**Driverless two-level cart for specimen transport**

**Who and why**
- Hospital laboratories move specimens and supplies over the same corridors all day. They want a tape-guided driverless cart with a deck and a shelf above it.
- 60 carts a year. A middle-priced product: cost matters, but not ahead of uptime.

**Load**
- 140 kg on the lower level, 30 kg on the upper.
- Each level takes a load 850 x 500 mm, with 350 mm clear height between them.
- Lower level at 400 mm or higher, upper at 1,000 mm or lower.
- The front 400 mm of the lower level can be loaded from the front and both sides.

**Travel**
- 60 m/min fully laden, in both directions, on ramps up to 2%.
- Bends down to 0.5 m radius; floor steps up to 5 mm.
- 4 h of laden travel per charge, from the site's 24 V chargers.

**Size and mass**
- At most 700 mm wide, 1,600 mm long and 1,400 mm high, for doors, lifts and sight lines.
- At most 200 kg empty.

**Floor and site**
- Follows 30 mm magnetic tape already laid. Magnetic station marks lie in two tracks, 95 and 195 mm to the right of the tape.
- Indoors, dry, smooth floors.

**People**
- Stops for obstacles and on contact; people detection to ISO 3691-4, as staff share the corridors.
- One person can free the cart and push it by hand with a flat battery, without tools, using at most 150 N of hand force to free it. The push handle takes 300 N.
- Electrical connections under the lower level can be reached without taking it off.

**Maker**
- A small industrial-truck builder with sheet-metal, welding, machining, coating and assembly shops, and regular suppliers of castings, mouldings, extrusions, springs, plating, electronics and catalogue parts.

---

I start with the force at the floor. At the brief's limits the cart weighs 200 + 170 = 370 kg. I allow 2% for rolling resistance, the ramp asks another 2%, and I want 0.3 m/s² on top: 370 x (9.81 x 0.04 + 0.3) = 256 N. The cart must follow tape in both directions, so both ends have to steer.

**One drive unit or two**

The platform stands on four swivel casters, and driven, steerable units hang under it. One two-wheeled unit would need 128 N from each tyre, or 8 N m on a 125 mm wheel, and it would only keep one end on the tape. Two units need 4.0 N m a wheel. A 100 W, 24 V brushless motor gives 0.32 N m; through a 10:1 gearhead and a 13 to 24 tooth chain at 86% that is 0.32 x 10 x 24/13 x 0.86 = 5.1 N m. Speed is 3000/10 x 13/24 x π x 0.125 = 64 m/min.

The simplest unit would put two gearmotors in line with the wheels. Each is 217 mm long with its brake. The nearest caster's swivel is 331 mm from the front unit's, and the caster sweeps 114 mm, which leaves a circle of 217 mm radius: nothing for wheels. So the motors lie crosswise, head to tail, beside a fixed 20 mm axle, and chains bring the drive to the wheels. The tape sensors then sweep 208 mm and pass the casters by 9 mm.

Open chains could catch a finger that reaches under the skirt. So each runs in a guard of folded 2 mm aluminium, whose face stands in the 11 mm between the motor's shaft and the tyre and leaves 6 mm to the tyre, too little for a finger. The guard is notched for the hub and slides on from the box's end, so it comes off with the wheel in place. Two screws hold it there, and at the rear a tongue in a plate that is welded to the box and closes that end.

No steering motor is needed. Each unit swivels on a kingpin in two 6005 bearings, and the speed difference between its wheels turns it. A 0.5 m bend needs asin(237.5/500) = 28°; the stops allow 90°. A contactless sensor reads the angle. The marker sensor has two heads at the floor's two tracks, and patches count only while the outer head sees its strip.

**Keeping four driven tyres on the floor**

With four casters on the floor, a rigid drive wheel would lose grip in the first hollow. Each unit therefore moves 10 mm down and 14 mm up, and its axle rocks 2.5° each way. A trailing arm 190 mm long would be cheaper, but 14 mm of travel tilts it 4.2°, and a tape sensor 196 mm ahead would move 14 mm when its bracket is only 21 mm off the floor. Two crossed link frames keep the tray level instead, under 230 mm of height.

Two springs of 4.2 N/mm with 20 mm preload press each unit down with 168 N, and the moving part adds about 209 N. At a friction of 0.7 the two units grip 2 x 377 x 0.7 = 528 N. At full droop the springs still give 84 N, and the grip is 410 N against the 256 N needed. Stiffer springs would grip better but lift the empty cart's front casters in a hard stop when reversing. I estimate 210 N on that pair at rest, and the hardest stop takes 180 N of it.

The axle is easily strong enough. With a unit pushed fully up, each tyre carries 247 N, 67 mm out from the box wall: 16.6 N m, or 21 MPa, under a tenth of shaft steel's yield.

The unit's cable must survive the half turn of swivel. One turn round the drum at 85 mm radius would tighten to 68 mm and bind on a drum of 70 mm radius. Two turns move only between 76 and 97 mm. The price is that the cable's middle hangs 9 mm past the lid's edge at full steer, where open chains would be close to it; the chain guards' tops lie 9 mm below it.

**Letting a person push it**

An electric lift for the units would fail exactly when the battery is flat. Two hand levers on the mast pull cables instead, one for each unit. Fully raised, a unit pulls 2 x 4.2 x 34 + 209 = 495 N. The crank is 32 mm and the knob sits at 226 mm, so the hand needs at most 495 x 32/226 = 70 N, plus 20 N for a friction ring that slows a lever let go. The 28 mm stroke covers 10 mm of slack, 14 mm of lift and 4 mm of give. The crank ends 8° past dead centre, so the unit's own pull latches it.

With both units up, the casters carry everything. If the floor leaves two of them loaded, each takes about 370 x 9.81/2 = 1,815 N with the payload centred; I buy 200 kg ones, good for 1,962 N. Pushed forward, though, they trail 38 mm, which puts 370 x 9.81 x 38/900 = 153 N more on the front one: 1,968 N, and a load off centre adds to it. Casters of a higher rating have to go in before release.

The 25.4 mm handle tube stands in sockets and is stayed to the switch panel. If the panel took all of a 300 N push 80 mm above its screws, each M5 would see about 210 N of the 500 it grips.

**Platform, deck and shelf**

At 60 a year I avoid press tools. The platform is a folded 2 mm steel pan on three 45 mm square tubes, with plate pads for the casters and rails for the units. Laser-cut blanks, folding and sawn tube cover most of the cart. In the thin sheet parts, threads go into welded plates, clinch nuts or rivet nuts, because 2 mm sheet cannot hold them. The 240 wheel centres a year justify a sand-casting pattern; rubber is moulded on to them.

A welded deck frame would be cheaper to repeat, but laboratories will want other heights, so deck and shelf are 30 mm slotted aluminium profile, sawn and screwed. Posts at the shelf's front corners would stand in the way of loading from the front and sides. I put them near mid-length and let the shelf overhang. All 300 N at its front edge pulls the rear pair of posts up with 300 x 462/470 = 295 N, little for two M6 screws.

**Power and stopping**

Two 12 V, 35 Ah sealed lead batteries sit behind the mast. I estimate 165 W laden on the level: 0.8 x 840/165 = 4.1 h. That takes the 35 Ah as a five-hour rating; if it is the usual 20-hour one, about 15% is lost and 3.5 h are left. A two-channel safety controller drops the contactor and the drivers' torque, and the brakes close without power. Emergency stop and bumper strips latch it; the infrared scanners cut only the torque, until the way is clear.

**Putting it together**

Chassis, mast and drive boxes are welded and coated first. The units are built on the bench and bolted up from below. End housings, mast and controls follow, then cables and batteries. The deck is lowered last over the wiring, through arches open at the bottom. A 380 x 120 mm hatch in its left side reaches every plug on the platform below. A lift cable hooks on above the pan and, once the deck is lifted off, can be changed with its unit in place.

**The brief, line by line**

The casters of a higher rating, the safety-rated scanners that I call for below, and the choice of field and the way to the brakes rated to match, are not in the model yet, and that holds up the release.

- Payload: 140 and 30 kg are in the sums for drive, casters and shelf posts, and the casters fall short; the deck frame is still to be calculated; load test to come.
- Levels: met. The deck is 950 x 600 mm with 535 mm between posts, 418 mm clear height (354 under two corner brackets), tops at 455 and 905 mm, the front 447 mm open.
- Speed, direction and ramp: met by calculation, 64 m/min and 5.1 N m against 4.0.
- Bends, tape and marks: met in geometry, with 28° of the 90° used, and the tape's edge 40 + 15 = 55 mm out in the bend, under a sensor that reaches 70.
- 5 mm steps: to be tested when rolling; missed from a standstill, fully laden. The suspension covers them, but I estimate 1,370 N on the laden front casters, and starting against a step then asks 1,370 x 27/70 = 530 N. The tyres grip 528 N and the motors' peak torque gives 512 N. The control program must be made to back the cart off, if the way behind is clear, and take the step rolling; the run-up it needs has to be tested.
- Running time and 24 V: not shown. 4.1 h on estimated power needs batteries specified for 35 Ah at the five-hour rate, or larger ones; to be tested. The chargers' voltage fits; their plug and charging curve must be asked of the buyer.
- Size: met, 1,408 mm long, 1,262 high and 634 wide over the corner guards' screw heads.
- Mass: 166 kg estimated; to be weighed.
- Freeing by hand: 90 N before friction in the cable's sheath; to be tested against 150 N. Handle push: to be tested.
- Access to connections: met, by the hatch and, inside the drive units, from below with the cart raised.
- Stopping for obstacles and on contact: provided, to be tested.
- ISO 3691-4 people detection: missed. The scanners are not safety-rated. At rated torque, with 0.25 s of delay, the cart at its estimated 336 kg laden stops from 60 m/min in about 0.68 m on the level and 0.77 m down a ramp, barely inside the 0.8 m field; at the 370 kg limit the ramp takes it past the field. A 27 mm bumper strip cannot absorb that distance. Shared corridors need safety-rated scanners first, with the choice of field and the way to the brakes rated to match: now the control board can switch a field off, and a scanner's stop uses one channel of the two. The field must outreach the stop at 370 kg down a ramp by a margin still to be worked out; all this costs more, and may need larger windows in the end panels.
- Cost: not costed.

Large sheet edges depend on hand brushing. So every edge that a hand can meet is checked before coating, and the bare shelf panel's before it is screwed on.

design.py (build123d, millimetres) builds the pieces and their assembly, and ends with product, the parts list, where each made piece names the folder of its shop programs. Its other words: bodies: what moves as one, the first standing still; joins: how the copies of a body hold; joints: a tree, each at 0 in the pose drawn; stops: copies that meet at the end of a range; loops: pins that close a linkage; couples: gears, screws, belts and cables; followers: pushed along until they touch; rolls: how it runs on the floor; springs: their two ends; cables: drawn only; order: each copy with the way it comes from, and how far; show: about six seconds of the product at work; along: threaded on before the wire is fixed; carries: the load of its use; yearly: how many are made in a year; spec: the ratings, loads, sizes and flows of such a product; drives: what moves each axis; tools: tool points with their payload. Part 1 of 5:

FILE: design.py
"""Shelf cart AGV: a platform trolley on four casters, driven along magnetic tape by two swivelling drive units.

Sizes and places are the cart's own: x forward, away from the handle, y to its left, from the floor under the platform's middle.
The cart stands with its front toward -y (HEADING).
"""
import math

from build123d import *


# ---------------------------------------------------------------- sheet, holes
THIN, SHEET, STOUT, HEAVY, PLATE = 1.2, 2, 3, 5, 8  # steel thicknesses; a bend's inside radius is one thickness
CORNER_GAP = 0.5
EDGE_BREAK = 0.3  # on the sheet's cut edges that a hand meets: milled, tumbled or brushed, and not drawn
CLEAR = {3: 3.4, 4: 4.5, 5: 5.5, 6: 6.6, 8: 9, 10: 10.5}  # ISO 273 clearance holes
PITCH = {3: 0.5, 4: 0.7, 5: 0.8, 6: 1, 8: 1.25, 10: 1.5, 12: 1.75}
CLINCH = {3: (4.2, 6.3, 1.5), 4: (5.4, 7.9, 2), 5: (6.4, 8.7, 2), 6: (8.7, 11, 4)}  # self-clinching nuts: hole, body, height
STANDOFF_D = {3: 4.2, 4: 7.1}
RIVET_NUT = {4: (6, 10, 0.8), 6: (9, 14.5, 1.5)}  # with a flat head: hole, length, head
GROMMET_HOLE, SMALL_GROMMET_HOLE = 25, 16
SIDES = (-1, 1)
X, Y, Z = Vector(1, 0, 0), Vector(0, 1, 0), Vector(0, 0, 1)
HEADING = Rot(0, 0, -90)

# ---------------------------------------------------------------- chassis
PLATFORM_L, PLATFORM_W, PLATFORM_Z, SKIRT, PAN_RADIUS = 1270, 620, 240, 55, 3
END_X, UNDER_PAN = PLATFORM_L / 2, PLATFORM_Z - SHEET
TUBE, TUBE_WALL, TUBE_RADIUS = 45, 2, 4  # square tube of the cross members and end beams
CROSS_X, CROSS_L = (470, 20, -430), 608
MOUNT_Z = UNDER_PAN - TUBE - PLATE  # casters and drive units bolt on at this height
CASTER_XY = [(x, s * 268) for x in (CROSS_X[0], CROSS_X[2]) for s in SIDES]
CASTER_D, CASTER_W, CASTER_TRAIL, CASTER_PLATE = 150, 36, 38, (104, 78, 4)
CASTER_HOLES = [(a * 40, b * 30) for a in SIDES for b in SIDES]  # caster plate, holes 80 x 60
UNIT_X = (275, -200)  # the front unit's axis is 331 from the casters': its tape sensors sweep 208, a caster 114
UNIT_BOLT_X, RAIL_Y, RAIL_W = 98, 128, 44
RAIL_L = CROSS_X[0] - CROSS_X[2] + TUBE
PAD_W, FOOT_HOLES = 36, [(-25, 0), (25, 0)]
RIB_L, RIB_H, RIB_OFFSET = CROSS_X[0] - CROSS_X[1] - TUBE, 43, 10  # ribs carry the deck's legs and the mast to the cross members
GUARD_L, GUARD_H, GUARD_T, GUARD_Z = 54, 48, 5, 211
GUARD_X, GUARD_HOLES = END_X - GUARD_L / 2, [(-13, 0), (13, 0)]
# the floor's marks lie in two tracks to the right of the tape: a row of code patches, and outside it one long strip. The sensor has a head over each, and patches
# count only while the outer head is on the strip. In the tightest left bend (R 336) the tape's edge lies 113 out: under the inner head, but 82 short of the outer
PATCH_TRACK, STRIP_TRACK = 95, 195
MARKER_X, MARKER_Y, MARKER_W, MARKER_Z = 47, -(PATCH_TRACK + STRIP_TRACK) / 2, 154, 22
MARKER_BOLTS = [(CROSS_X[1], -RAIL_Y + s * 11) for s in SIDES]
MARKER_HOLES = [(s * 55, 40) for s in SIDES]  # y from the bracket's middle, z from its lower edge
JUNCTION_XY, JUNCTION_HOLES = (96, 185), [(-42, 0), (42, 0)]  # behind the deck's hatch
SPRING_XY = [(s * 60, 0) for s in SIDES]  # from a unit's axis
HARNESS_XY, WIRE_XY = (-13, 15), SPRING_XY[0]  # the cable goes down into a unit here, the pull rod inside its rear spring
HARNESS_HOLE = 64  # over each unit; its cable's plug, 54 x 14, passes the grommet
STAND_WAY = (-112, -42, -34, 34)  # over each unit, from its axis: the sheath's stand and the pull rod come up through it
MARKER_WAY, END_WAY_X = (75, -45), 555
PAN_GROMMETS = [MARKER_WAY, *[(s * END_WAY_X, 0) for s in SIDES]]
SOCKET_SPOTS, SOCKET_HOLES = [(-70, 205), (-170, 205)], [(-36, 0), (36, 0)]  # each unit's cable plugs in here, behind the hatch

# ---------------------------------------------------------------- end housings (x from the pan's end, outward)
PANEL_Z, PANEL_KNEE, CHEEK_TOP, CHEEK_FOOT = 25, (-32, 96), -80, -26
BEAM_Z, BEAM_HOLES, BEAM_ACCESS = 213, (-280, -71, 71, 280), 13
WINDOW_W, WINDOW_H, SCANNER_Z, SCANNER_BACK = 130, 63, 146, -32
SCANNER_HOLES = [(s * 26, 0) for s in SIDES]
PLUG_Y, PLUG_Z, PLUG_HOLE = 275, 156, 20
CARRIER_D, CARRIER_H, CARRIER_L, CARRIER_HOLES = 40, 30, 612, (-250, 0, 250)
CARRIER_Z, BUMPER_CABLE_Y, CARRIER_ACCESS, STRIP_D = PANEL_Z + CARRIER_H / 2, 110, 10, 27
BUMPER_CABLE_HOLE = 18  # the lead's M8 plug passes the grommet

# ---------------------------------------------------------------- deck and shelf
PROFILE, CORE_HOLE, SLOT_W, LIP, SLOT_DEPTH = 30, 5, 8, 2, 8.5  # 30 x 30 slotted profile, slot 8
CORE_TAP, HEAD_ACCESS = 18, 11
DECK_L, DECK_W, LEG_L, POST_L = 950, 600, 184, 418
DECK_X = END_X - DECK_L / 2
FRAME_Z = PLATFORM_Z + LEG_L + PROFILE / 2
DECK_Z = FRAME_Z + PROFILE / 2 + THIN
SHELF_FRAME_Z = DECK_Z + POST_L + PROFILE / 2
DECK_PLAY = 1  # between frame and cover at each side; the cover's front wall lies on the frame
LONG_L, LONG_Y = DECK_L - 2 * (THIN + DECK_PLAY), DECK_W / 2 - THIN - DECK_PLAY - PROFILE / 2
FRAME_X = DECK_X + DECK_PLAY
CROSS_RAIL_L = 2 * LONG_Y - PROFILE
STATIONS = (-445, -2, LONG_L / 2 - PROFILE / 2)  # cross rails, from the deck's middle
DECK_STATIONS = (*STATIONS, -223, 228)  # two more keep the thin cover from sagging
POST_X = (-LONG_L / 2 + PROFILE / 2, 12)
LEG_Y = LONG_Y - 50
COVER_SIDE_X, COVER_FRONT_Y, SHELF_SCREW_Y = (-425, -22, 438), (-255, 0, 255), (-250, 0, 250)
ARCH_Y, ARCH_W, ARCH_TOP = (-191, 45, 191), 80, 352  # the rear wall's cable ways are open below, so the deck lifts off the finished wiring
HATCH_X, HATCH_Z, HATCH, HATCH_LAP = -45, 335, (380, 120), 20  # in the left wall: all plugs under the deck lie within 150 of it
HATCH_SCREWS = [(a * (HATCH[0] + HATCH_LAP) / 2, b * (HATCH[1] + HATCH_LAP) / 2) for a in (-1, 0, 1) for b in SIDES]
GUSSET, GUSSET_WALL, GUSSET_HOLE = 64, 5, 40

# ---------------------------------------------------------------- handle, mast, control unit
HANDLE_X, HANDLE_Y, HANDLE_Z, HANDLE_D, HANDLE_WALL, HANDLE_R = -560, 285, 992, 25.4, 1.5, 140
FOOT_L, STAY_L, STAY_W = 76, 100, 22
SLEEVE, SLEEVE_L, SLEEVE_BOLT_Z = (30, 30, 2, 3), 92, 45  # the square sockets that the handle stands in
MAST_X, MAST_Y, MAST_TOP, UPRIGHT = -350, 115, 925, (40, 30, 3, 5)  # tube: deep, wide, wall, corner
BASE_X, BASE_L, BASE_BOLT_Y = -353, 74, 155
BOX_X = MAST_X - UPRIGHT[0] / 2 - RIVET_NUT[6][2]
BOX_W, BOX_H, BOX_D, BOX_Z, BOX_RETURN = 260, 372, 108, 736, 20
BOX_BOLTS = [(s * MAST_Y, BOX_Z + z) for s in SIDES for z in (-155, 155)]
BOX_COVER_SCREWS = [(s * 105, BOX_Z + k * (BOX_H / 2 - 12)) for s in SIDES for k in SIDES]
BOX_SIDE_SCREWS = [(x, z) for x in (-398, -462) for z in (888, 862)]
GLAND_X, GLAND_Y, GLAND_HOLE, GLAND_L = -402, (-80, -48, -16, 16, 48, 80, 112), 16.2, 25
TIE_Z, TIED_D, TIED_Y = (525, 565, 735, 800, 865), 5, -5  # ties hold the stop button's cable on the right upright
DRIVER_Y, DRIVER_Z, DRIVER_SIZE, DRIVER_HOLES = (-84, -28, 28, 84), 725, (50, 96, 66), (-55, 55)
CONTACTOR_YZ, CONTACTOR_HOLES = (-90, 617), (-32, 32)
TERMINAL_YZ, TERMINAL_HOLES = (-44, 612), (-34, 34)
SAFETY_YZ, SAFETY_HOLES = (92, 620), (-36, 36)
BOARD_L, BOARD_W, BOARD_T, BOARD_Z, BOARD_STAND = 190, 110, 1.6, 844, 12
BOARD_HOLES = [(x, s * 49) for x in (-89, 0, 89) for s in SIDES]
# its sockets: y, height from the board's middle, pins
SOCKETS = {"radio": (-70, 42, 5), "switches": (-44, 42, 6), "right eye": (-18, 42, 3), "left eye": (20, 42, 3), "horn": (40, 42, 3), "keypad": (64, 42, 4),
           "right lever": (-82, -22, 3), "safety": (-80, 0, 5), "left lever": (82, 0, 3), "tower": (80, 20, 4), "supply": (82, -22, 2), "sensors": (28, -24, 15),
           "front tape": (-13, -42, 4), "rear tape": (13, -42, 4), **{f"driver {k + 1}": (y, -42, 4) for k, y in enumerate((-70, -28, 28, 70))}}
DEVICE_STAND, MOUNTING_PLATE = 6, (250, 328)
DEVICE_HOLES = [*[(y, DRIVER_Z + z) for y in DRIVER_Y for z in DRIVER_HOLES],
                *[(y, z + dz) for (y, z), holes in ((CONTACTOR_YZ, CONTACTOR_HOLES), (TERMINAL_YZ, TERMINAL_HOLES), (SAFETY_YZ, SAFETY_HOLES)) for dz in holes]]
BOX_TOP_GROMMETS, BOX_SIDE_GROMMET = [(-440, -40), (-440, 40)], (-440, 790)
PLUG_HOLES, BATTERY_PLUG_Z = [(s * 9.5, -22) for s in SIDES], 432  # 50 A battery plug: its lower half is screwed on, holes 19 apart

# ---------------------------------------------------------------- head
HEAD_X, HEAD_W, HEAD_FLANGE, HEAD_SCREW_Z = (-505, -328), 272, 24, 912
HEAD_Z = MAST_TOP + SHEET
CONSOLE_FOOT, CONSOLE_SLOPE, CONSOLE_L, CONSOLE_SCREW_X = (-546, 911), 50, 88, (-492, -464)  # a hood over the head's wiring, 50 clear of the push bar
CONSOLE_CHEEK = [(-452, 935), (-452, 903), (-537, 903)]
SWITCH_FOOT, SWITCH_SLOPE, SWITCH_L, SWITCH_SCREW_X = (-514, 1020), 58, 115, (-436, -376)  # a push of 300 N on the handle asks 210 N of each M5 screw, which grips 500
SWITCH_CHEEK = [(-437, 1107), (-470, 1034), (-411, 965), (-411, 938), (-366, 924), (-366, 903), (-447, 903), (-447, 945), (-497, 1009)]
SWITCH_Y, SWITCH_BOX, SWITCH_BOX_TAB = -43, (80, 140, 48), 20
SWITCH_BOX_HOLES = [(a * 24, b * (SWITCH_BOX[1] / 2 + 12)) for a in SIDES for b in SIDES]
STOP_XY, START_XY, POWER_XY, LAMP_XY, SPARE_XY = (0, 0), (-14, -46), (-6, 48), (24, 28), (22, -40)  # from the switch box's middle
RIM_HOLES = [(49, y) for y in (-81, -27, 27, 81)]  # spare ones, along the panel's upper edge
KEYPAD_XY, KEYPAD, KEYPAD_HOLES = (62, 90), (90, 76, 10), [(s * 32, 0) for s in SIDES]  # beside the switches, in plain sight above the push bar
LEGEND_D, LEGEND_T, SWITCH_WAYS = 45, 0.5, (0, -30)  # the stop button's ring; y of the box's two cable holes
BUTTON_HOLE, ROCKER_HOLE, LAMP_HOLE = 22.3, (19.2, 12.9), 8  # IEC 60947-5-1 cut-out D22
STAND_X, STAND_D, STAND_W, STAND_H, STAND_FOOT = -340, 62, 160, 133, 24
STAND_FEET = [(x, s * 95) for x in (-52, -36) for s in SIDES]  # from the stand's front face
HORN_Z, HORN_HOLES, RADIO_HOLES = 66, [(s * 36, 0) for s in SIDES], [(-34, s * 50) for s in SIDES]
EYE_X, EYE_Z, EYE_HOLES = -16, 42, (-18, 18)
TOWER_XY, TOWER_Z, TOWER_D, TOWER_TOP, TOWER_TIER, TOWER_BODY = (-458, 200), 897, 40, 1262, 31, 130
TOWER_HOLES = [(s * 11, z) for s in SIDES for z in (-25, -55)]

# ---------------------------------------------------------------- lifters
WING_X, LIFTER_Y, LIFTER_Z, LIFTER_H, LIFTER_D, LIFTER_GAP = -366, 191, 578, 134, 96, 27.6
LEVER_REACH, LEVER_Z = 44, 650  # the pivot lies this far behind the wing, which is the lever's stop
LEVER_X = WING_X - LEVER_REACH
LEVER_LEAN, LEVER_SWING, LEVER_L, KNOB_D = 31, 105, 226, 40
LEVER_BOSS, LUG_W, LUG_ANGLE = 28, 16, 40
# the crank pulls 28 mm of wire: 10 for the wheels' droop, 14 of lift, and 4 that wire, sheath and stand give at 495 N
CRANK_R, CRANK_D, CRANK_PLAY, CRANK_BOSS, CRANK_L, PAST_CENTRE = 32, 12, 0.08, 20, 26, 8
# the cable ends in a rod that slides in its adjuster, and the adjuster swings 30 degrees on a trunnion: the wire is pulled straight, and never bends at a mouth
TRUNNION_AT, TRUNNION_D, TRUNNION_HOLE, TRUNNION_L, TRUNNION_CLIP = (26, -60), 16, 16.3, 40, (15.2, 1.1, 1)  # DIN 471 for 16: groove, its width, the clip's
TRUNNION_GROOVE = LIFTER_GAP / 2 + STOUT + 0.3
ADJUSTER_THREAD, ADJUSTER_PITCH, ADJUSTER_Z = 10, 1, (18, -22, -42)  # mouth, hexagon, sheath's seat; it takes up 10 mm of wire, or gives 5
ROD_END_D, ROD_END_L, ROD_END_STUD, ROD_END_HOLE = 6, 102, 15, 5.2  # from the crank pin's axis; 23 of it stay in the adjuster at full stroke
CRANK_ANGLE = math.degrees(math.atan2(-TRUNNION_AT[1], -TRUNNION_AT[0])) + PAST_CENTRE - LEVER_SWING
DETENT_R, DETENT_ANGLE, DETENT_HOLE, DETENT_BALL = 20, 200, 4.5, 6  # it holds 2 N m at each end of the swing, against 0.35 of the lever's weight
DETENT_DIP = (DETENT_BALL - math.sqrt(DETENT_BALL ** 2 - DETENT_HOLE ** 2)) / 2
STEM, STEM_FROM, STEM_TO, STEM_HOLES, STEM_TAP, STEM_DRILL = (15, 20), 128, 195, (140, 160), 14, 19
LEVER_BOLT_R = 105
PIVOT_D, PIVOT_HOLE, PIVOT_GAP, LEVER_SWITCH_R = 8, 8.3, 0.5, 62
# two disc springs draw the lever on to a friction ring with 820 N: its 4.6 N m use up the 6 J of a unit that drops when the lever is let go
PIVOT_SHOULDER, FRICTION_RING, DISC_SPRING = 6, (40, 24, LIFTER_GAP / 2 - STEM[1] / 2 - STOUT), (20, 8.2, 0.9)

# ---------------------------------------------------------------- batteries
BATTERY, BATTERY_X, BATTERY_Y = (129, 238, 187), -461, 136  # 12 V 35 Ah, on the JIS B24 footprint
BATTERY_PLAY = 2.5  # to each of the tray's lips, so that a full-size case stands on the flat, clear of the bends
POLE_X, POLE_Y, TRAY_LIP, TRAY_SCREW_X = 38, 96, 16, (-48, -24)

# ---------------------------------------------------------------- drive unit (from the floor under its swivel axis)
CASE_L, CASE_W, CASE_Z, CLEARANCE = 300, 176, 118, 16
WHEEL_D, AXLE_D, AXLE_L = 125, 20, 350
AXLE_Z = WHEEL_D / 2
WHEEL_BEARING, SWIVEL_BEARING = (20, 42, 12), (25, 47, 12)  # 6004 and 6005
SEAT_PRESS, LEAD_IN, AXLE_EDGE = 0.016, 0.5, 1  # the outer rings' seats are this much under size
SPACER_L, SPACER_D, SPACER_BORE, SPACER_EDGE = 29, 26, 20.5, 0.3
HUB_Y = CASE_W / 2 + SPACER_L
HUB_L, HUB_D, BOSS_D, HUB_LIP = 58, 62, 56, 37
SEAT_L = 2 * WHEEL_BEARING[2] + SPACER_L
RIM_D, RIM_WALL, RIM_FROM, TYRE_W, WEB, TYRE_EDGE = 96, 5, 19, 38, 10, 5
HUB_PCD, HUB_TAP, HUB_DRILL = 52, 10, 13
HUB_HOLES = [(HUB_PCD / 2 * math.cos(math.radians(a)), HUB_PCD / 2 * math.sin(math.radians(a))) for a in (0, 90, 180, 270)]
CLIP_GROOVE, AXLE_GROOVE_D, KINGPIN_GROOVE_D = 1.3, 19, 23.9  # DIN 471 grooves for 20 and 25
CHAIN_PITCH, ROLLER_D, CHAIN_LINKS, MOTOR_TEETH, WHEEL_TEETH = 9.525, 5.08, 42, 13, 24  # ISO 606 06C
SPROCKET_T, SPROCKET_BORE, SEAT_R, FLANK_ANGLE = 4, 37, 2.65, 26
_free_links = CHAIN_LINKS - (MOTOR_TEETH + WHEEL_TEETH) / 2
CHAIN_X = CHAIN_PITCH / 4 * (_free_links + math.sqrt(_free_links ** 2 - 2 * ((WHEEL_TEETH - MOTOR_TEETH) / math.pi) ** 2))
GEARHEAD, GEARHEAD_L, SHAFT_OFFSET, SHAFT_D, SHAFT_L, MOTOR_D, MOTOR_L, CAP_L = 90, 77, 18, 15, 40, 80, 85, 55
MOTOR_HOLES = [(a * 36.75 - SHAFT_OFFSET, b * 36.75) for a in SIDES for b in SIDES]  # 90 mm gearhead, PCD 104
MOTOR_FACE, TENSION_TRAVEL = CASE_W / 2 - STOUT, 6
SPROCKET_AT = HUB_Y - SPROCKET_T / 2 - MOTOR_FACE  # the chain's middle, from the gearhead's face
SUMP_SCREWS = [(s * 72, 29) for s in SIDES]
NOSE_W, NOSE_TAB, NOSE_D, NOSE_T, NOSE_Z = 140, 83, 46, 1.5, (21, 84, 111)
NOSE_SCREWS, TAPE_SCREWS, TAPE_Z = [(-7, 103), (49, 103)], [(s * 30, 64) for s in SIDES], 24
CASE_GROMMET, STOP_SCREW_X, CASE_SPARE_HOLES = (-30, 70), 135, [(-76, 99)]
# a chain's guard slides on from the box's end; its face stands between the motor's shaft, which ends at 125, and the tyre at 136
CHAIN_GUARD_Y, CHAIN_GUARD_Z, CHAIN_GUARD_REAR, CHAIN_GUARD_NOTCH = 130, (CLEARANCE, 2 * AXLE_Z - CLEARANCE), -44, 68
CHAIN_GUARD_TONGUE, CHAIN_GUARD_SCREWS = (104, 118), [(77, 48), (77, 92)]
# the unit's cable dives through a slot in the lid, on a radius of three diameters, into a straight gland on the junction box under the axle
ENTRY_XY, ENTRY_HEADING, ENTRY_BEND, ENTRY_SLOT, ENTRY_BACK, ENTRY_LIP = (-30, -67), -20, 31, (29, 17), 12.5, 1.2  # slot: between centres, wide; its middle before the gland
UNIT_JUNCTION, UNIT_JUNCTION_Z, UNIT_JUNCTION_SCREWS = (84, 100, 32), 19, [(s * 22, 30) for s in SIDES]
MOTOR_PLUG, TAPE_PLUG = (14, 27, 16), (34, 42, 20)  # x, z, length; they face the open bay over the bottom cover
ROCK_Z, ROCK_PIN_D, ROCK_FLATS, ROCK_PLAY, ROCK_RANGE = 92, 12, 36, 0.3, 2.5
ROCK_SPAN = ROCK_FLATS / 2 + ROCK_PLAY + PLATE
ROCK_ACCESS = 13  # in the box's rear wall: reamer and pin go in here
ROCK_PIN_L, E_CLIP, SMALL_E_CLIP = 62, (9, 18.5, 1.1), (4, 9, 0.7)  # DIN 6799: groove, outside, thickness
FOOT_D, FOOT_Z, NECK_D, NECK_HOLE, TIP_D, TIP_Z, POT_SHAFT = 44, (-12, 18), 31, 33.4, 16, (62, 74), 6
DRUM_D, DRUM_Z, DRUM_LIP, DRUM_LIP_BORE, DRUM_TAP, DRUM_EDGES = 140, 123, 3, 41, 16, (1, 2)
DRUM_H = DRUM_LIP + 2 * SWIVEL_BEARING[2]
TRAY_Z = DRUM_Z + DRUM_H
CLIP_XY, CLIP_REACH = (-76, 48), 18  # the unit's cable is clipped to the tray here
# it winds twice round the drum like a clock spring, loose on the lid, the upper turn lying on the lower; a quarter turn moves it between R 76 and R 97.
# At full steer its middle passes the lid's edge by 9, and its skin stays 9 above the chains' guards
COIL_R, COIL_TURNS = 85, 2
POT_FOOT_XY, DRUM_SCREW_XY = [(s * 12, -50) for s in SIDES], (0, 50)
DRUM_HOLES = [*SPRING_XY, *POT_FOOT_XY, DRUM_SCREW_XY]
POT_Z, POT_HOLES, POT_NOSE, POT_GAP = 172, [(s * 15, 0) for s in SIDES], 15, 1.5  # the steering sensor reads its magnet across this gap
UNIT_TOP, HAT_L, HAT_W, FLANGE_W, HAT_HOLE = 230, 270, 196, 320, 72
# two springs of 4.2 N/mm press a unit down with 170 N: the empty cart keeps 210 N on its front casters, and the hardest stop takes 180 off them
SPRING_D, SPRING_WIRE, SPRING_COILS, SPRING_FREE, SPIGOT_D, SPIGOT_H, SPIGOT_EDGE = 30, 3, 10, 94, 22, 12, 1
SPRING_L = UNIT_TOP - STOUT - (TRAY_Z + STOUT)
LINK_L, LINK_W, LINK_T, ROD_D, ROD_END, LOW_ROD_Z, HIGH_ROD_Z, ROD_EDGE = 190, 22, 4, 8, 12, 171, 213, 11
BUSH_D, BUSH_FLANGE, LUG_GAP, ROD_HOLE, STUD_HOLE = 10, (15, 1), 1.3, 8.6, 6.2
# a tube welded between the inner links takes the roll: 256 N sideways at the tyres tilt the tray 0.9 degrees, and twist an outer rod with 3 N m
BRACE_D, BRACE_WALL, BRACE_AT, BRACE_BOSS = 20, 2, 32, 30
PEG_D, PEG_L, PEG_BORE = 16, 2, 11  # the upper springs' pegs are welded through the bracket; the pull rod passes the rear one
# the pull rod ends in a clevis above the pan, and the sheath in an open slot over it: the lift cable is hooked on, or changed, with the unit in place
PULL_ROD_L, CLEVIS_Z, CLEVIS, CLEVIS_PIN_Z = 120, 246, (12, 31, 6), 24  # DIN 71752 G 6 x 12: square, long, slot and pin
SHEATH_STAND_T, SHEATH_STAND_W, SHEATH_STAND_Z, SHEATH_STAND_X = 4, 36, 325, (-108, -80, -48)  # heel, back, tip
SOCKET_THREAD = 8
SHEATH_STAND_HOLES = [(-96, s * 22) for s in SIDES]
LIFT, DROOP = 14, 10
ROD_RISE = HIGH_ROD_Z - LOW_ROD_Z
ROD_X = math.sqrt(LINK_L ** 2 - ROD_RISE ** 2) / 2
LINK_ANGLE = math.degrees(math.asin(ROD_RISE / LINK_L))
SLOT_ENDS = [ROD_X - math.sqrt(LINK_L ** 2 - rise ** 2) - (ROD_HOLE - ROD_D) / 2 for rise in (ROD_RISE - LIFT, ROD_RISE + DROOP)]
INNER_LUG_Y = 68.5  # outer faces of the lugs that the inner and the outer links run on
OUTER_LUG_Y = INNER_LUG_Y + LINK_T + PIVOT_GAP
BRACE_L, OUTER_ROD_L = (2 * (y + LUG_GAP) for y in (INNER_LUG_Y, OUTER_LUG_Y))
INNER_ROD_L, ROD_WASHER = BRACE_L + 2 * LINK_T + 0.4, (17, 6.4, 3)  # the inner rods are pins through the welded frame, with end play
STOP_SCREW_D, STOP_SCREW_L, STOP_PAD = 8, 45, (18, 40)  # the screw stands in a tapped pad under the lid
# the stop bears both motors' peak torque, 290 N, 19 mm above its nut: 5.5 N m, or 210 MPa in the thread; a buffer takes the knock
SWIVEL_RANGE, EAR_W, EAR_TAB, BUFFER, BUFFER_Z = 90, 30, 18, (10, 6), 141
EAR_X, EAR_Y = -STOP_SCREW_D / 2 - BUFFER[1], STOP_SCREW_X + EAR_TAB / 2


# ================================================================ sketches and features
def at_x(x):
    """The plane across x; its sketches read (y, z)."""
    return Plane.YZ.offset(x)


def at_y(y):
    """The plane across y; its sketches read (x, z)."""
    return Plane.XZ.offset(-y)


def at_z(z):
    return Plane.XY.offset(z)


def on(point, way):
    """The place of a piece whose own z points this way."""
    way = Vector(way)
    return Plane(point, x_dir=Y if abs(way.X) > 0.5 else X, z_dir=way).location


def polar(radius, degrees):
    return radius * math.cos(math.radians(degrees)), radius * math.sin(math.radians(degrees))


def outline(points, radius=0):
    """A closed polygon; a point's third number rounds that corner."""
    with BuildSketch() as sketch:
        Polygon(*[p[:2] for p in points], align=None)
        for point in points:
            if r := point[2] if len(point) > 2 else radius:
                fillet(sketch.vertices().sort_by_distance((*point[:2], 0))[0], r)
    return sketch.sketch


def rect(u0, u1, v0, v1, radius=0):
    return outline([(u0, v0), (u1, v0), (u1, v1), (u0, v1)], radius)


def centred(length, width, radius=0):
    return rect(-length / 2, length / 2, -width / 2, width / 2, radius)


def discs(points, d):
    with BuildSketch() as sketch:
        with Locations(*points):
            Circle(d / 2)
    return sketch.sketch


def slots(points, travel, width, angle=0):
    with BuildSketch() as sketch:
        with Locations(*points):
            SlotCenterToCenter(travel, width, rotation=angle)
    return sketch.sketch


def hexagon(across_flats):
    with BuildSketch() as sketch:
        RegularPolygon(across_flats / 2, 6, major_radius=False)
    return sketch.sketch


def tube_section(width, height, wall, radius):
    with BuildSketch() as sketch:
        RectangleRounded(width, height, radius)
        RectangleRounded(width - 2 * wall, height - 2 * wall, radius - wall, mode=Mode.SUBTRACT)
    return sketch.sketch


def folded(points, t, radius=None):
    """The section of a sheet that is bent square at each point. One face runs through them; the metal lies to the right."""
    radius, path = radius or t, [Vector(p) for p in points]
    ways = [(b - a).normalized() for a, b in zip(path, path[1:])]
    rights = [way.cross(Z) * t for way in ways]
    near, far = [(path[0], 0)], [(path[0] + rights[0], 0)]
    for k, corner in enumerate(path[1:-1]):
        turns_right = ways[k].cross(ways[k + 1]).Z < 0
        near.append((corner, radius + t * turns_right))
        far.append((corner + rights[k] + rights[k + 1], radius + t * (not turns_right)))
    near.append((path[-1], 0))
    far.append((path[-1] + rights[-1], 0))
    return outline([(p.X, p.Y, r) for p, r in near + far[::-1]])


def channel(width, depth, t, radius=None):
    """A folded U, open downward, with its back on v = 0."""
    return folded([(-width / 2, -depth), (-width / 2, 0), (width / 2, 0), (width / 2, -depth)], t, radius)


def half_section(points):
    """The (radius, z) outline of a round piece, ready to revolve about z."""
    return Plane.XZ * outline(points)


def drill(plane, points, d, depth):
    """Holes that reach this far to either side of the plane."""
    with Locations(*[plane.location * Pos(*p) for p in points]):
        Hole(d / 2, depth)


def drill_blind(place, d, depth):
    """A hole down the place's z that ends in the drill's point."""
    revolve(place * half_section([(0, 0), (d / 2, 0), (d / 2, -depth), (0, -depth - 0.3 * d)]), Axis(place), mode=Mode.SUBTRACT)


def fold_tray(length, width, depth, t, radius=None, place=Location()):
    """A tray with its floor on z = 0 and four walls folded down; the long walls lap the ends."""
    corner = (radius or t) + t
    extrude(place * (at_x(0) * channel(width, depth, t, radius)), length / 2 - corner, both=True)
    extrude(place * (at_y(0) * channel(length, depth, t, radius)), width / 2 - corner, both=True)
    inside = width / 2 - t - CORNER_GAP
    for s in SIDES:
        extrude(place * (at_y(s * (width - t) / 2) * rect(-length / 2, length / 2, -depth, -corner)), t / 2, both=True)
        extrude(place * (at_x(s * (length - t) / 2) * rect(-inside, inside, -depth, -corner)), t / 2, both=True)


def moved(points, u=0, v=0):
    return [(a + u, b + v) for a, b in points]


def sloping(foot, slope):
    """The place of a panel that faces the operator: x up its slope, z out of its face."""
    return Pos(foot[0], 0, foot[1]) * Rot(0, -slope, 0)


def on_slope(points, foot, slope):
    """Points (x, z) of the cart, as such a panel sees them."""
    return [tuple(Vector(x - foot[0], z - foot[1]).rotate(Axis.Z, -slope))[:2] for x, z in points]


# ================================================================ chassis
MAST_BOLTS = [p for s in SIDES for p in moved(FOOT_HOLES, BASE_X, s * BASE_BOLT_Y)]
HANDLE_BOLTS = [p for s in SIDES for p in moved(FOOT_HOLES, HANDLE_X, s * HANDLE_Y)]
LEG_XY = [(FRAME_X + x, s * LEG_Y) for x in STATIONS for s in SIDES]
TRAY_SCREWS = [(BATTERY_X + x, 0) for x in TRAY_SCREW_X]
JUNCTION_SCREWS = [*moved(JUNCTION_HOLES, *JUNCTION_XY), *[p for spot in SOCKET_SPOTS for p in moved(SOCKET_HOLES, *spot)]]


def make_platform_pan():
    with BuildPart() as pan:
        fold_tray(PLATFORM_L, PLATFORM_W, SKIRT, SHEET, PAN_RADIUS)
        drill(at_z(0), MAST_BOLTS + HANDLE_BOLTS, CLEAR[8], SHEET)
        drill(at_z(0), LEG_XY, CLEAR[6], SHEET)
        drill(at_z(0), PAN_GROMMETS, GROMMET_HOLE, SHEET)
        for x in UNIT_X:
            extrude(Pos(x, 0) * rect(*STAND_WAY, 6), -SHEET, mode=Mode.SUBTRACT)
        drill(at_z(0), [(x, 0) for x in UNIT_X], HARNESS_HOLE, SHEET)
        drill(at_z(0), [(BATTERY_X, 0)], CLINCH[6][0], SHEET)
        drill(at_z(0), TRAY_SCREWS + JUNCTION_SCREWS, CLINCH[4][0], SHEET)
        for s in SIDES:
            drill(at_x(s * END_X), [(y, BEAM_Z - PLATFORM_Z) for y in BEAM_HOLES], CLINCH[6][0], SHEET)
            drill(at_y(s * PLATFORM_W / 2), [p for e in SIDES for p in moved(GUARD_HOLES, e * GUARD_X, GUARD_Z - PLATFORM_Z)], CLINCH[4][0], SHEET)
    return pan.part


def make_cross_member():
    with BuildPart() as member:
        extrude(at_y(0) * tube_section(TUBE, TUBE, TUBE_WALL, TUBE_RADIUS), CROSS_L / 2, both=True)
    return member.part


def make_rib():
    with BuildPart() as rib:
        extrude(at_y(0) * rect(-RIB_L / 2, RIB_L / 2, -RIB_H, 0), STOUT / 2, both=True)
    return rib.part


def make_caster_pad():
    with BuildPart() as pad:
        extrude(centred(CASTER_PLATE[0] + 4, CASTER_PLATE[1], 5), PLATE)
        drill(at_z(0), CASTER_HOLES, 8, PLATE)
    return pad.part


def make_unit_rail():
    with BuildPart() as rail:
        extrude(centred(RAIL_L, RAIL_W, 3), PLATE)
        drill(at_z(0), [(x + s * UNIT_BOLT_X - CROSS_X[1], 0) for x in UNIT_X for s in SIDES], 8, PLATE)
        drill(at_z(0), moved(MARKER_BOLTS, -CROSS_X[1], RAIL_Y), 6, PLATE)
    return rail.part


def nut_plate(rear, front):
    """A tapped plate under the pan that butts on the rear cross member."""
    with BuildPart() as pad:
        extrude(rect(rear, front, -PAD_W / 2, PAD_W / 2), PLATE)
        drill(at_z(0), FOOT_HOLES, 8, PLATE)
    return pad.part


def make_mast_pad():
    return nut_plate(CROSS_X[2] + TUBE / 2 - BASE_X, FOOT_L / 2)


def make_handle_pad():
    return nut_plate(-FOOT_L / 2, CROSS_X[2] - TUBE / 2 - HANDLE_X)


def make_corner_guard():
    with BuildPart() as guard:
        extrude(centred(GUARD_L, GUARD_H, 2), GUARD_T)
        drill(at_z(0), GUARD_HOLES, CLEAR[4], GUARD_T)
    return guard.part


def make_marker_bracket():
    """Origin: middle of its lower front edge."""
    top = MOUNT_Z - MARKER_Z
    with BuildPart() as bracket:
        extrude(at_y(0) * folded([(-42, top), (0, top), (0, 0)], STOUT), MARKER_W / 2, both=True)
        drill(at_z(top), moved(MARKER_BOLTS, -MARKER_X, -MARKER_Y), CLEAR[6], STOUT)
        drill(at_x(0), MARKER_HOLES, CLEAR[4], STOUT)
    return bracket.part


# ================================================================ end housings (origin on the floor under the pan's end)
def make_end_panel():
    half, top = PLATFORM_W / 2, PLATFORM_Z - SKIRT - CORNER_GAP  # a knock on the bumper props the cheeks against the pan
    with BuildPart() as panel:
        extrude(at_z(PANEL_Z) * folded([(CHEEK_TOP, half), (SHEET, half), (SHEET, -half), (CHEEK_TOP, -half)], SHEET), top - PANEL_Z)
        # the cheeks fall away from the casters' sweep
        extrude(at_y(0) * outline([(CHEEK_TOP, top), (*PANEL_KNEE, 60), (CHEEK_FOOT, PANEL_Z), (CHEEK_TOP, PANEL_Z)]), half, both=True, mode=Mode.SUBTRACT)
        extrude(at_x(0) * rect(-half + 10, half - 10, top, BEAM_Z + TUBE / 2), SHEET)
        extrude(at_x(0) * (Pos(0, SCANNER_Z) * centred(WINDOW_W, WINDOW_H, 8)), SHEET, mode=Mode.SUBTRACT)
        drill(at_x(0), [(y, BEAM_Z) for y in BEAM_HOLES], CLEAR[6], SHEET)
        drill(at_x(0), [(y, CARRIER_Z) for y in CARRIER_HOLES], CARRIER_ACCESS, SHEET)
        drill(at_x(0), [(BUMPER_CABLE_Y, CARRIER_Z)], BUMPER_CABLE_HOLE, SHEET)
        drill(at_x(0), [(s * PLUG_Y, PLUG_Z) for s in SIDES], PLUG_HOLE, SHEET)
    return panel.part


def make_scanner_bracket():
    """Origin: middle of the window, on the panel's back."""
    inner, outer, height = WINDOW_W / 2 + 1, WINDOW_W / 2 + 25, WINDOW_H + 7
    with BuildPart() as bracket:
        section = [(0, outer), (0, inner), (SCANNER_BACK, inner), (SCANNER_BACK, -inner), (0, -inner), (0, -outer)]
        extrude(folded(section, SHEET), height / 2, both=True)
        drill(at_x(SCANNER_BACK), SCANNER_HOLES, CLEAR[4], SHEET)
        drill(at_x(SCANNER_BACK), [(0, 0)], SMALL_GROMMET_HOLE, SHEET)
    return bracket.part


def make_end_beam():
    with BuildPart() as beam:
        extrude(at_y(0) * tube_section(TUBE, TUBE, TUBE_WALL, TUBE_RADIUS), PLATFORM_W / 2, both=True)
        drill(at_x(-TUBE / 2), [(y, 0) for y in BEAM_HOLES], CLEAR[6], TUBE_WALL)
        drill(at_x(TUBE / 2), [(y, 0) for y in BEAM_HOLES], BEAM_ACCESS, TUBE_WALL)
    return beam.part


def make_bumper_carrier():
    with BuildPart() as carrier:
        extrude(at_y(0) * tube_section(CARRIER_D, CARRIER_H, TUBE_WALL, TUBE_RADIUS), CARRIER_L / 2, both=True)
        drill(at_x(0), [(y, 0) for y in CARRIER_HOLES], CLEAR[5], CARRIER_D)
        drill(at_x(-CARRIER_D / 2), [(y, 0) for y in CARRIER_HOLES], CARRIER_ACCESS, TUBE_WALL)
        drill(at_x(0), [(BUMPER_CABLE_Y, 0)], BUMPER_CABLE_HOLE, CARRIER_D)
    return carrier.part


# ================================================================ deck and shelf
def profile_points(smooth):
    """The slotted profile's outline and its hollows. The smooth kind has its slot at +y closed."""
    h, w = PROFILE / 2, SLOT_W / 2
    side = [(h - 0.4, -h + 0.4), (h, -h + 1.4), (h, -w), (h - LIP, -w), (h - LIP, -8.25), (h - 5, -8.25), (h - SLOT_DEPTH, -5.25)]
    side += [(x, -y) for x, y in side[:0:-1]]
    others = [(x * c - y * s, x * s + y * c) for c, s in ((0, 1), (-1, 0), (0, -1)) for x, y in side]
    return ([*side[:2], side[-1], *others], [side[4:-3]]) if smooth else (side + others, [])


def profile(length, smooth=False, tapped=True, sideways=(), upright=()):
    """A length of profile along x. A joining screw's head sinks through the slot's lips onto its floor."""
    rim, hollows = profile_points(smooth)
    with BuildPart() as rail:
        extrude(at_x(0) * outline(rim), length / 2, both=True)
        for hollow in hollows:
            extrude(at_x(0) * outline(hollow), length / 2, both=True, mode=Mode.SUBTRACT)
        drill(at_x(0), [(0, 0)], CORE_HOLE, length)
        for s in SIDES if tapped else ():
            drill(at_x(s * length / 2), [(0, 0)], 6, CORE_TAP)
        for x in sideways:
            drill(at_y(0), [(x, 0)], CLEAR[6], PROFILE)
            drill(at_y(PROFILE / 2), [(x, 0)], HEAD_ACCESS, LIP)
        for x, faces in upright:
            drill(at_z(0), [(x, 0)], CLEAR[6], PROFILE)
            for s in faces:
                drill(at_z(s * PROFILE / 2), [(x, 0)], HEAD_ACCESS, LIP)
    return rail.part


LONG_RAIL = {"length": LONG_L, "tapped": False, "sideways": STATIONS, "upright": [(x, SIDES) for x in POST_X]}
RAILS = {"Deck long rail": {**LONG_RAIL, "sideways": DECK_STATIONS}, "Shelf long rail": {**LONG_RAIL, "smooth": True},
         "Deck cross rail": {"length": CROSS_RAIL_L, "upright": [(s * LEG_Y, (1,)) for s in SIDES]},
         "Shelf cross rail": {"length": CROSS_RAIL_L, "smooth": True}, "Deck leg": {"length": LEG_L}, "Shelf post": {"length": POST_L, "smooth": True}}


def make_deck_long_rail():
    return profile(**RAILS["Deck long rail"])


def make_shelf_long_rail():
    return profile(**RAILS["Shelf long rail"])


def make_deck_cross_rail():
    return profile(**RAILS["Deck cross rail"])


def make_shelf_cross_rail():
    return profile(**RAILS["Shelf cross rail"])


def make_deck_leg():
    return profile(**RAILS["Deck leg"])


def make_shelf_post():
    return profile(**RAILS["Shelf post"])


COVER_H = DECK_Z - PLATFORM_Z - 1


def make_deck_cover():
    """Origin: on its top, over the frame's middle."""
    hatch = (HATCH_X - FRAME_X, HATCH_Z - DECK_Z)
    with BuildPart() as cover:
        extrude(at_x(DECK_X - FRAME_X) * channel(DECK_W, COVER_H, THIN), DECK_L / 2, both=True)
        drill(at_z(0), [(x, s * LONG_Y) for x in POST_X for s in SIDES], CLEAR[6], THIN)
        drill(at_z(0), [(STATIONS[1], 0)], CLEAR[4], THIN)
        drill(at_y(0), [(x, FRAME_Z - DECK_Z) for x in COVER_SIDE_X], CLEAR[4], DECK_W)
        extrude(at_y(DECK_W / 2) * (Pos(*hatch) * centred(*HATCH, 10)), THIN, mode=Mode.SUBTRACT)
        drill(at_y(DECK_W / 2), moved(HATCH_SCREWS, *hatch), RIVET_NUT[4][0], THIN)
    return cover.part


def make_deck_hatch():
    with BuildPart() as hatch:
        extrude(centred(HATCH[0] + 2 * HATCH_LAP, HATCH[1] + 2 * HATCH_LAP, 6), THIN)
        drill(at_z(0), HATCH_SCREWS, CLEAR[4], THIN)
    return hatch.part


def deck_wall():
    """The outline of a plate that is welded into an end of the cover."""
    half = DECK_W / 2 - THIN
    return at_x(0) * outline([(-half, -COVER_H), (half, -COVER_H), (half, -THIN, THIN), (-half, -THIN, THIN)])


def cable_arch(low, grow=0):
    """A cable way in the deck's rear wall, from its top down to this depth."""
    half, radius = ARCH_W / 2 + grow, 15 + grow
    return outline([(-half, -low), (half, -low), (half, grow, radius), (-half, grow, radius)])


def make_deck_front():
    with BuildPart() as wall:
        extrude(deck_wall(), THIN)
        drill(at_x(0), [(y, FRAME_Z - DECK_Z) for y in COVER_FRONT_Y], CLEAR[4], THIN)
    return wall.part


def make_deck_back():
    with BuildPart() as wall:
        extrude(deck_wall(), THIN)
        for y in ARCH_Y:
            extrude(at_x(0) * (Pos(y, ARCH_TOP - DECK_Z) * cable_arch(ARCH_TOP - PLATFORM_Z)), THIN, mode=Mode.SUBTRACT)
    return wall.part


def make_shelf_panel():
    with BuildPart() as panel:
        extrude(centred(LONG_L + 2 * THIN, 2 * LONG_Y + PROFILE, 2), SHEET)
        drill(at_z(0), [(x, y) for x in STATIONS for y in SHELF_SCREW_Y], CLEAR[4], SHEET)
    return panel.part


# ================================================================ handle and mast
HANDLE_H = HANDLE_Z - PLATFORM_Z - HEAVY
UPRIGHT_L = MAST_TOP - PLATFORM_Z - PLATE


def make_handle():
    """Origin: between its feet."""
    with BuildPart() as handle:
        with BuildLine(Plane.YZ):
            FilletPolyline((-HANDLE_Y, 0), (-HANDLE_Y, HANDLE_H), (HANDLE_Y, HANDLE_H), (HANDLE_Y, 0), radius=HANDLE_R)
        with BuildSketch():
            with Locations((0, -HANDLE_Y)):
                Circle(HANDLE_D / 2)
                Circle(HANDLE_D / 2 - HANDLE_WALL, mode=Mode.SUBTRACT)
        sweep()
        drill(at_x(0), [(s * HANDLE_Y, SLEEVE_BOLT_Z) for s in SIDES], CLEAR[6], HANDLE_D)
    return handle.part


def make_handle_foot():
    with BuildPart() as foot:
        extrude(centred(FOOT_L, PAD_W, 8), HEAVY)
        drill(at_z(0), FOOT_HOLES, CLEAR[8], HEAVY)
        drill(at_z(0), [(0, 0)], 10, HEAVY)  # drains the socket
    return foot.part


def make_handle_socket():
    with BuildPart() as socket:
        extrude(tube_section(*SLEEVE), SLEEVE_L)
        drill(at_x(0), [(0, SLEEVE_BOLT_Z)], CLEAR[6], SLEEVE[0])
    return socket.part


def make_handle_stay():
    """Origin: on the tube's axis."""
    with BuildPart() as stay:
        extrude(outline([(8, -STAY_W / 2), (STAY_L + 11, -STAY_W / 2, 8), (STAY_L + 11, STAY_W / 2, 8), (8, STAY_W / 2)]), STOUT)
        drill(at_z(0), [(0, 0)], HANDLE_D, STOUT)
        drill(at_z(0), [(STAY_L, 0)], CLEAR[5], STOUT)
    return stay.part


def make_mast_upright():
    foot = PLATFORM_Z + PLATE
    with BuildPart() as upright:
        extrude(tube_section(*UPRIGHT), UPRIGHT_L)
        drill(at_x(-UPRIGHT[0] / 2), [(0, z - foot) for _, z in BOX_BOLTS[:2]], RIVET_NUT[6][0], UPRIGHT[2])
        drill(at_y(-UPRIGHT[1] / 2), moved(PLUG_HOLES, 0, BATTERY_PLUG_Z - foot), 3, UPRIGHT[2])
    return upright.part


def make_mast_base():
    with BuildPart() as base:
        extrude(centred(BASE_L, 2 * BASE_BOLT_Y + PAD_W, 5), PLATE)
        drill(at_z(0), moved(MAST_BOLTS, -BASE_X), CLEAR[8], PLATE)
        drill(at_z(0), [(MAST_X - BASE_X, s * MAST_Y) for s in SIDES], 10, PLATE)  # vents
    return base.part


def make_head_plate():
    """Origin: on its top, over the cart's."""
    with BuildPart() as plate:
        extrude(at_x(HEAD_X[0]) * channel(HEAD_W, HEAD_FLANGE, SHEET), HEAD_X[1] - HEAD_X[0])
        drill(at_y(0), [(x, HEAD_SCREW_Z - HEAD_Z) for x in CONSOLE_SCREW_X], CLINCH[4][0], HEAD_W)
        drill(at_y(0), [(x, HEAD_SCREW_Z - HEAD_Z) for x in SWITCH_SCREW_X], CLINCH[5][0], HEAD_W)
        drill(at_z(0), moved(STAND_FEET, STAND_X), CLINCH[4][0], SHEET)
        drill(at_z(0), BOX_TOP_GROMMETS, GROMMET_HOLE + 10, SHEET)
    return plate.part


# ================================================================ control unit
BOARD_SPOTS = moved(BOARD_HOLES, 0, BOARD_Z)


def make_control_box():
    """Origin: middle of its front face."""
    top = BOX_H / 2
    with BuildPart() as box:
        fold_tray(BOX_H, BOX_W, BOX_D - 2 * SHEET, SHEET, place=Rot(0, 90, 0))
        for s in SIDES:  # top and bottom turn in, to carry the cover; the sides run on to it
            lip = [(-BOX_D, s * (top - BOX_RETURN)), (-BOX_D, s * top), (-BOX_D + 10, s * top)]
            extrude(at_y(0) * folded(lip[::s], SHEET), BOX_W / 2 - SHEET - CORNER_GAP, both=True)
            extrude(at_y(s * (BOX_W - SHEET) / 2) * rect(-BOX_D, -BOX_D + 10, -top, top), SHEET / 2, both=True)
            drill(at_y(s * BOX_W / 2), moved([BOX_SIDE_GROMMET], -BOX_X, -BOX_Z), SMALL_GROMMET_HOLE, SHEET)
        drill(at_x(0), moved(BOX_BOLTS, 0, -BOX_Z), CLEAR[6], SHEET)
        drill(at_x(-BOX_D), moved(BOX_COVER_SCREWS, 0, -BOX_Z), CLINCH[4][0], SHEET)
        drill(at_z(-top), [(GLAND_X - BOX_X, y) for y in GLAND_Y], GLAND_HOLE, SHEET)
        drill(at_z(top), moved(BOX_TOP_GROMMETS, -BOX_X), GROMMET_HOLE, SHEET)
        drill(at_y(BOX_W / 2), moved(TOWER_HOLES, TOWER_XY[0] - BOX_X, TOWER_Z - BOX_Z), CLINCH[4][0], SHEET)
        drill(at_y(-BOX_W / 2), moved(BOX_SIDE_SCREWS, -BOX_X, -BOX_Z), CLINCH[4][0], SHEET)
    return box.part

def make_mounting_plate():
    with BuildPart() as plate:
        extrude(at_x(0) * centred(*MOUNTING_PLATE, 3), -SHEET)
        drill(at_x(0), moved(BOX_BOLTS, 0, -BOX_Z), CLEAR[6], SHEET)
        drill(at_x(0), moved(DEVICE_HOLES, 0, -BOX_Z), STANDOFF_D[4], SHEET)
        drill(at_x(0), moved(BOARD_SPOTS, 0, -BOX_Z), STANDOFF_D[3], SHEET)
    return plate.part


def make_control_cover():
    with BuildPart() as cover:
        extrude(at_x(0) * centred(BOX_W, BOX_H, 3), -SHEET)
        drill(at_x(0), moved(BOX_COVER_SCREWS, 0, -BOX_Z), CLEAR[4], SHEET)
    return cover.part


def make_logic_board():
    with BuildPart() as board:
        extrude(centred(BOARD_L, BOARD_W), BOARD_T)
        drill(at_z(0), BOARD_HOLES, 3.2, BOARD_T)
    return board.part


# ================================================================ head
def sloping_panel(foot, slope, length, cheek, screws_x, screw):
    """Adds a panel whose two cheeks straddle the head plate. Origin: middle of the face's lower edge."""
    width, corner = HEAD_W + 2 * SHEET, 2 * SHEET
    extrude(at_x(0) * channel(width, corner + 1, SHEET), length)
    for s in SIDES:
        extrude(at_y(s * (width - SHEET) / 2) * outline([(0, -corner - 1), (length, -corner - 1), *on_slope(cheek, foot, slope)]), SHEET / 2, both=True)
    drill(at_y(0), on_slope([(x, HEAD_SCREW_Z) for x in screws_x], foot, slope), CLEAR[screw], width)


def make_console():
    with BuildPart() as console:
        sloping_panel(CONSOLE_FOOT, CONSOLE_SLOPE, CONSOLE_L, CONSOLE_CHEEK, CONSOLE_SCREW_X, 4)
    return console.part


def make_switch_panel():
    middle = (SWITCH_L / 2, SWITCH_Y)
    with BuildPart() as panel:
        sloping_panel(SWITCH_FOOT, SWITCH_SLOPE, SWITCH_L, SWITCH_CHEEK, SWITCH_SCREW_X, 5)
        drill(at_y(0), on_slope([(HANDLE_X + STAY_L, HANDLE_Z)], SWITCH_FOOT, SWITCH_SLOPE), CLINCH[5][0], HEAD_W)
        drill(at_z(0), moved(SWITCH_BOX_HOLES + RIM_HOLES, *middle), CLEAR[4], SHEET)
        drill(at_z(0), moved([STOP_XY, START_XY], *middle), BUTTON_HOLE, SHEET)
        drill(at_z(0), moved([LAMP_XY], *middle), LAMP_HOLE, SHEET)
        drill(at_z(0), moved([SPARE_XY], *middle), PLUG_HOLE, SHEET)
        extrude(Pos(*middle) * Pos(*POWER_XY) * centred(*ROCKER_HOLE), -SHEET, mode=Mode.SUBTRACT)
        drill(at_z(0), moved(KEYPAD_HOLES, *KEYPAD_XY), CLEAR[4], SHEET)
        drill(at_z(0), [KEYPAD_XY], SMALL_GROMMET_HOLE, SHEET)
    return panel.part


def make_switch_box():
    """Origin: middle of its open side, which lies on the panel's back."""
    length, width, depth = SWITCH_BOX
    half, corner = width / 2, 2 * SHEET
    with BuildPart() as box:
        hat = [(-half - SWITCH_BOX_TAB, 0), (-half + SHEET, 0), (-half + SHEET, SHEET - depth), (half - SHEET, SHEET - depth), (half - SHEET, 0), (half + SWITCH_BOX_TAB, 0)]
        extrude(at_x(0) * folded(hat, SHEET), length / 2 - corner, both=True)
        extrude(at_y(0) * folded([(length / 2, -0.5), (length / 2, -depth), (-length / 2, -depth), (-length / 2, -0.5)], SHEET), half - corner, both=True)
        drill(at_z(0), SWITCH_BOX_HOLES, CLINCH[4][0], SHEET)
        drill(at_x(-length / 2), [(y, -depth / 2) for y in SWITCH_WAYS], SMALL_GROMMET_HOLE, SHEET)
    return box.part


def make_radio_stand():
    """Origin: middle of its lower front edge."""
    half, corner = STAND_W / 2, 2 * SHEET
    with BuildPart() as stand:
        extrude(at_z(corner + 3) * folded([(-STAND_D, half), (0, half), (0, -half), (-STAND_D, -half)], SHEET), STAND_H - 2 * corner - 6)
        extrude(at_y(0) * folded([(-STAND_D, STAND_H), (0, STAND_H), (0, STAND_H - 20)], SHEET), half - corner - 3, both=True)
        for s in SIDES:
            foot = [(s * (half + STAND_FOOT), 0), (s * (half - SHEET), 0), (s * (half - SHEET), 20)]
            extrude(at_x(-STAND_D) * folded(foot[::s], SHEET), STAND_D - 22)
        drill(at_z(0), STAND_FEET, CLEAR[4], SHEET)
        drill(at_x(0), moved(HORN_HOLES, 0, HORN_Z), CLEAR[4], SHEET)
        drill(at_x(0), [(0, HORN_Z)], SMALL_GROMMET_HOLE, SHEET)
        drill(at_z(STAND_H), RADIO_HOLES, CLEAR[4], SHEET)
        drill(at_z(STAND_H), [(RADIO_HOLES[0][0], 0)], SMALL_GROMMET_HOLE, SHEET)
        drill(at_y(0), [(EYE_X, EYE_Z + z) for z in EYE_HOLES], CLINCH[3][0], STAND_W)
    return stand.part


def make_tower_bracket():
    """Origin: on its top, at the control box's side."""
    reach = TOWER_XY[1] - BOX_W / 2
    with BuildPart() as bracket:
        extrude(at_x(0) * folded([(0, -65), (0, 0), (reach + 18, 0)], HEAVY), 20, both=True)
        drill(at_y(0), TOWER_HOLES, 5, HEAVY)
        drill(at_z(0), [(0, reach)], 12.5, HEAVY)
    return bracket.part


# ================================================================ lifters
ARM_ANGLE = 90 + LEVER_LEAN
WIRE_RUN = Vector(polar(CRANK_R, CRANK_ANGLE)) - Vector(TRUNNION_AT)
WING_W = LIFTER_Y + LIFTER_GAP / 2 + STOUT + 5 - (MAST_Y + UPRIGHT[1] / 2)


def make_lifter_wing():
    with BuildPart() as wing:
        extrude(at_x(0) * centred(WING_W, LIFTER_H), HEAVY)
    return wing.part
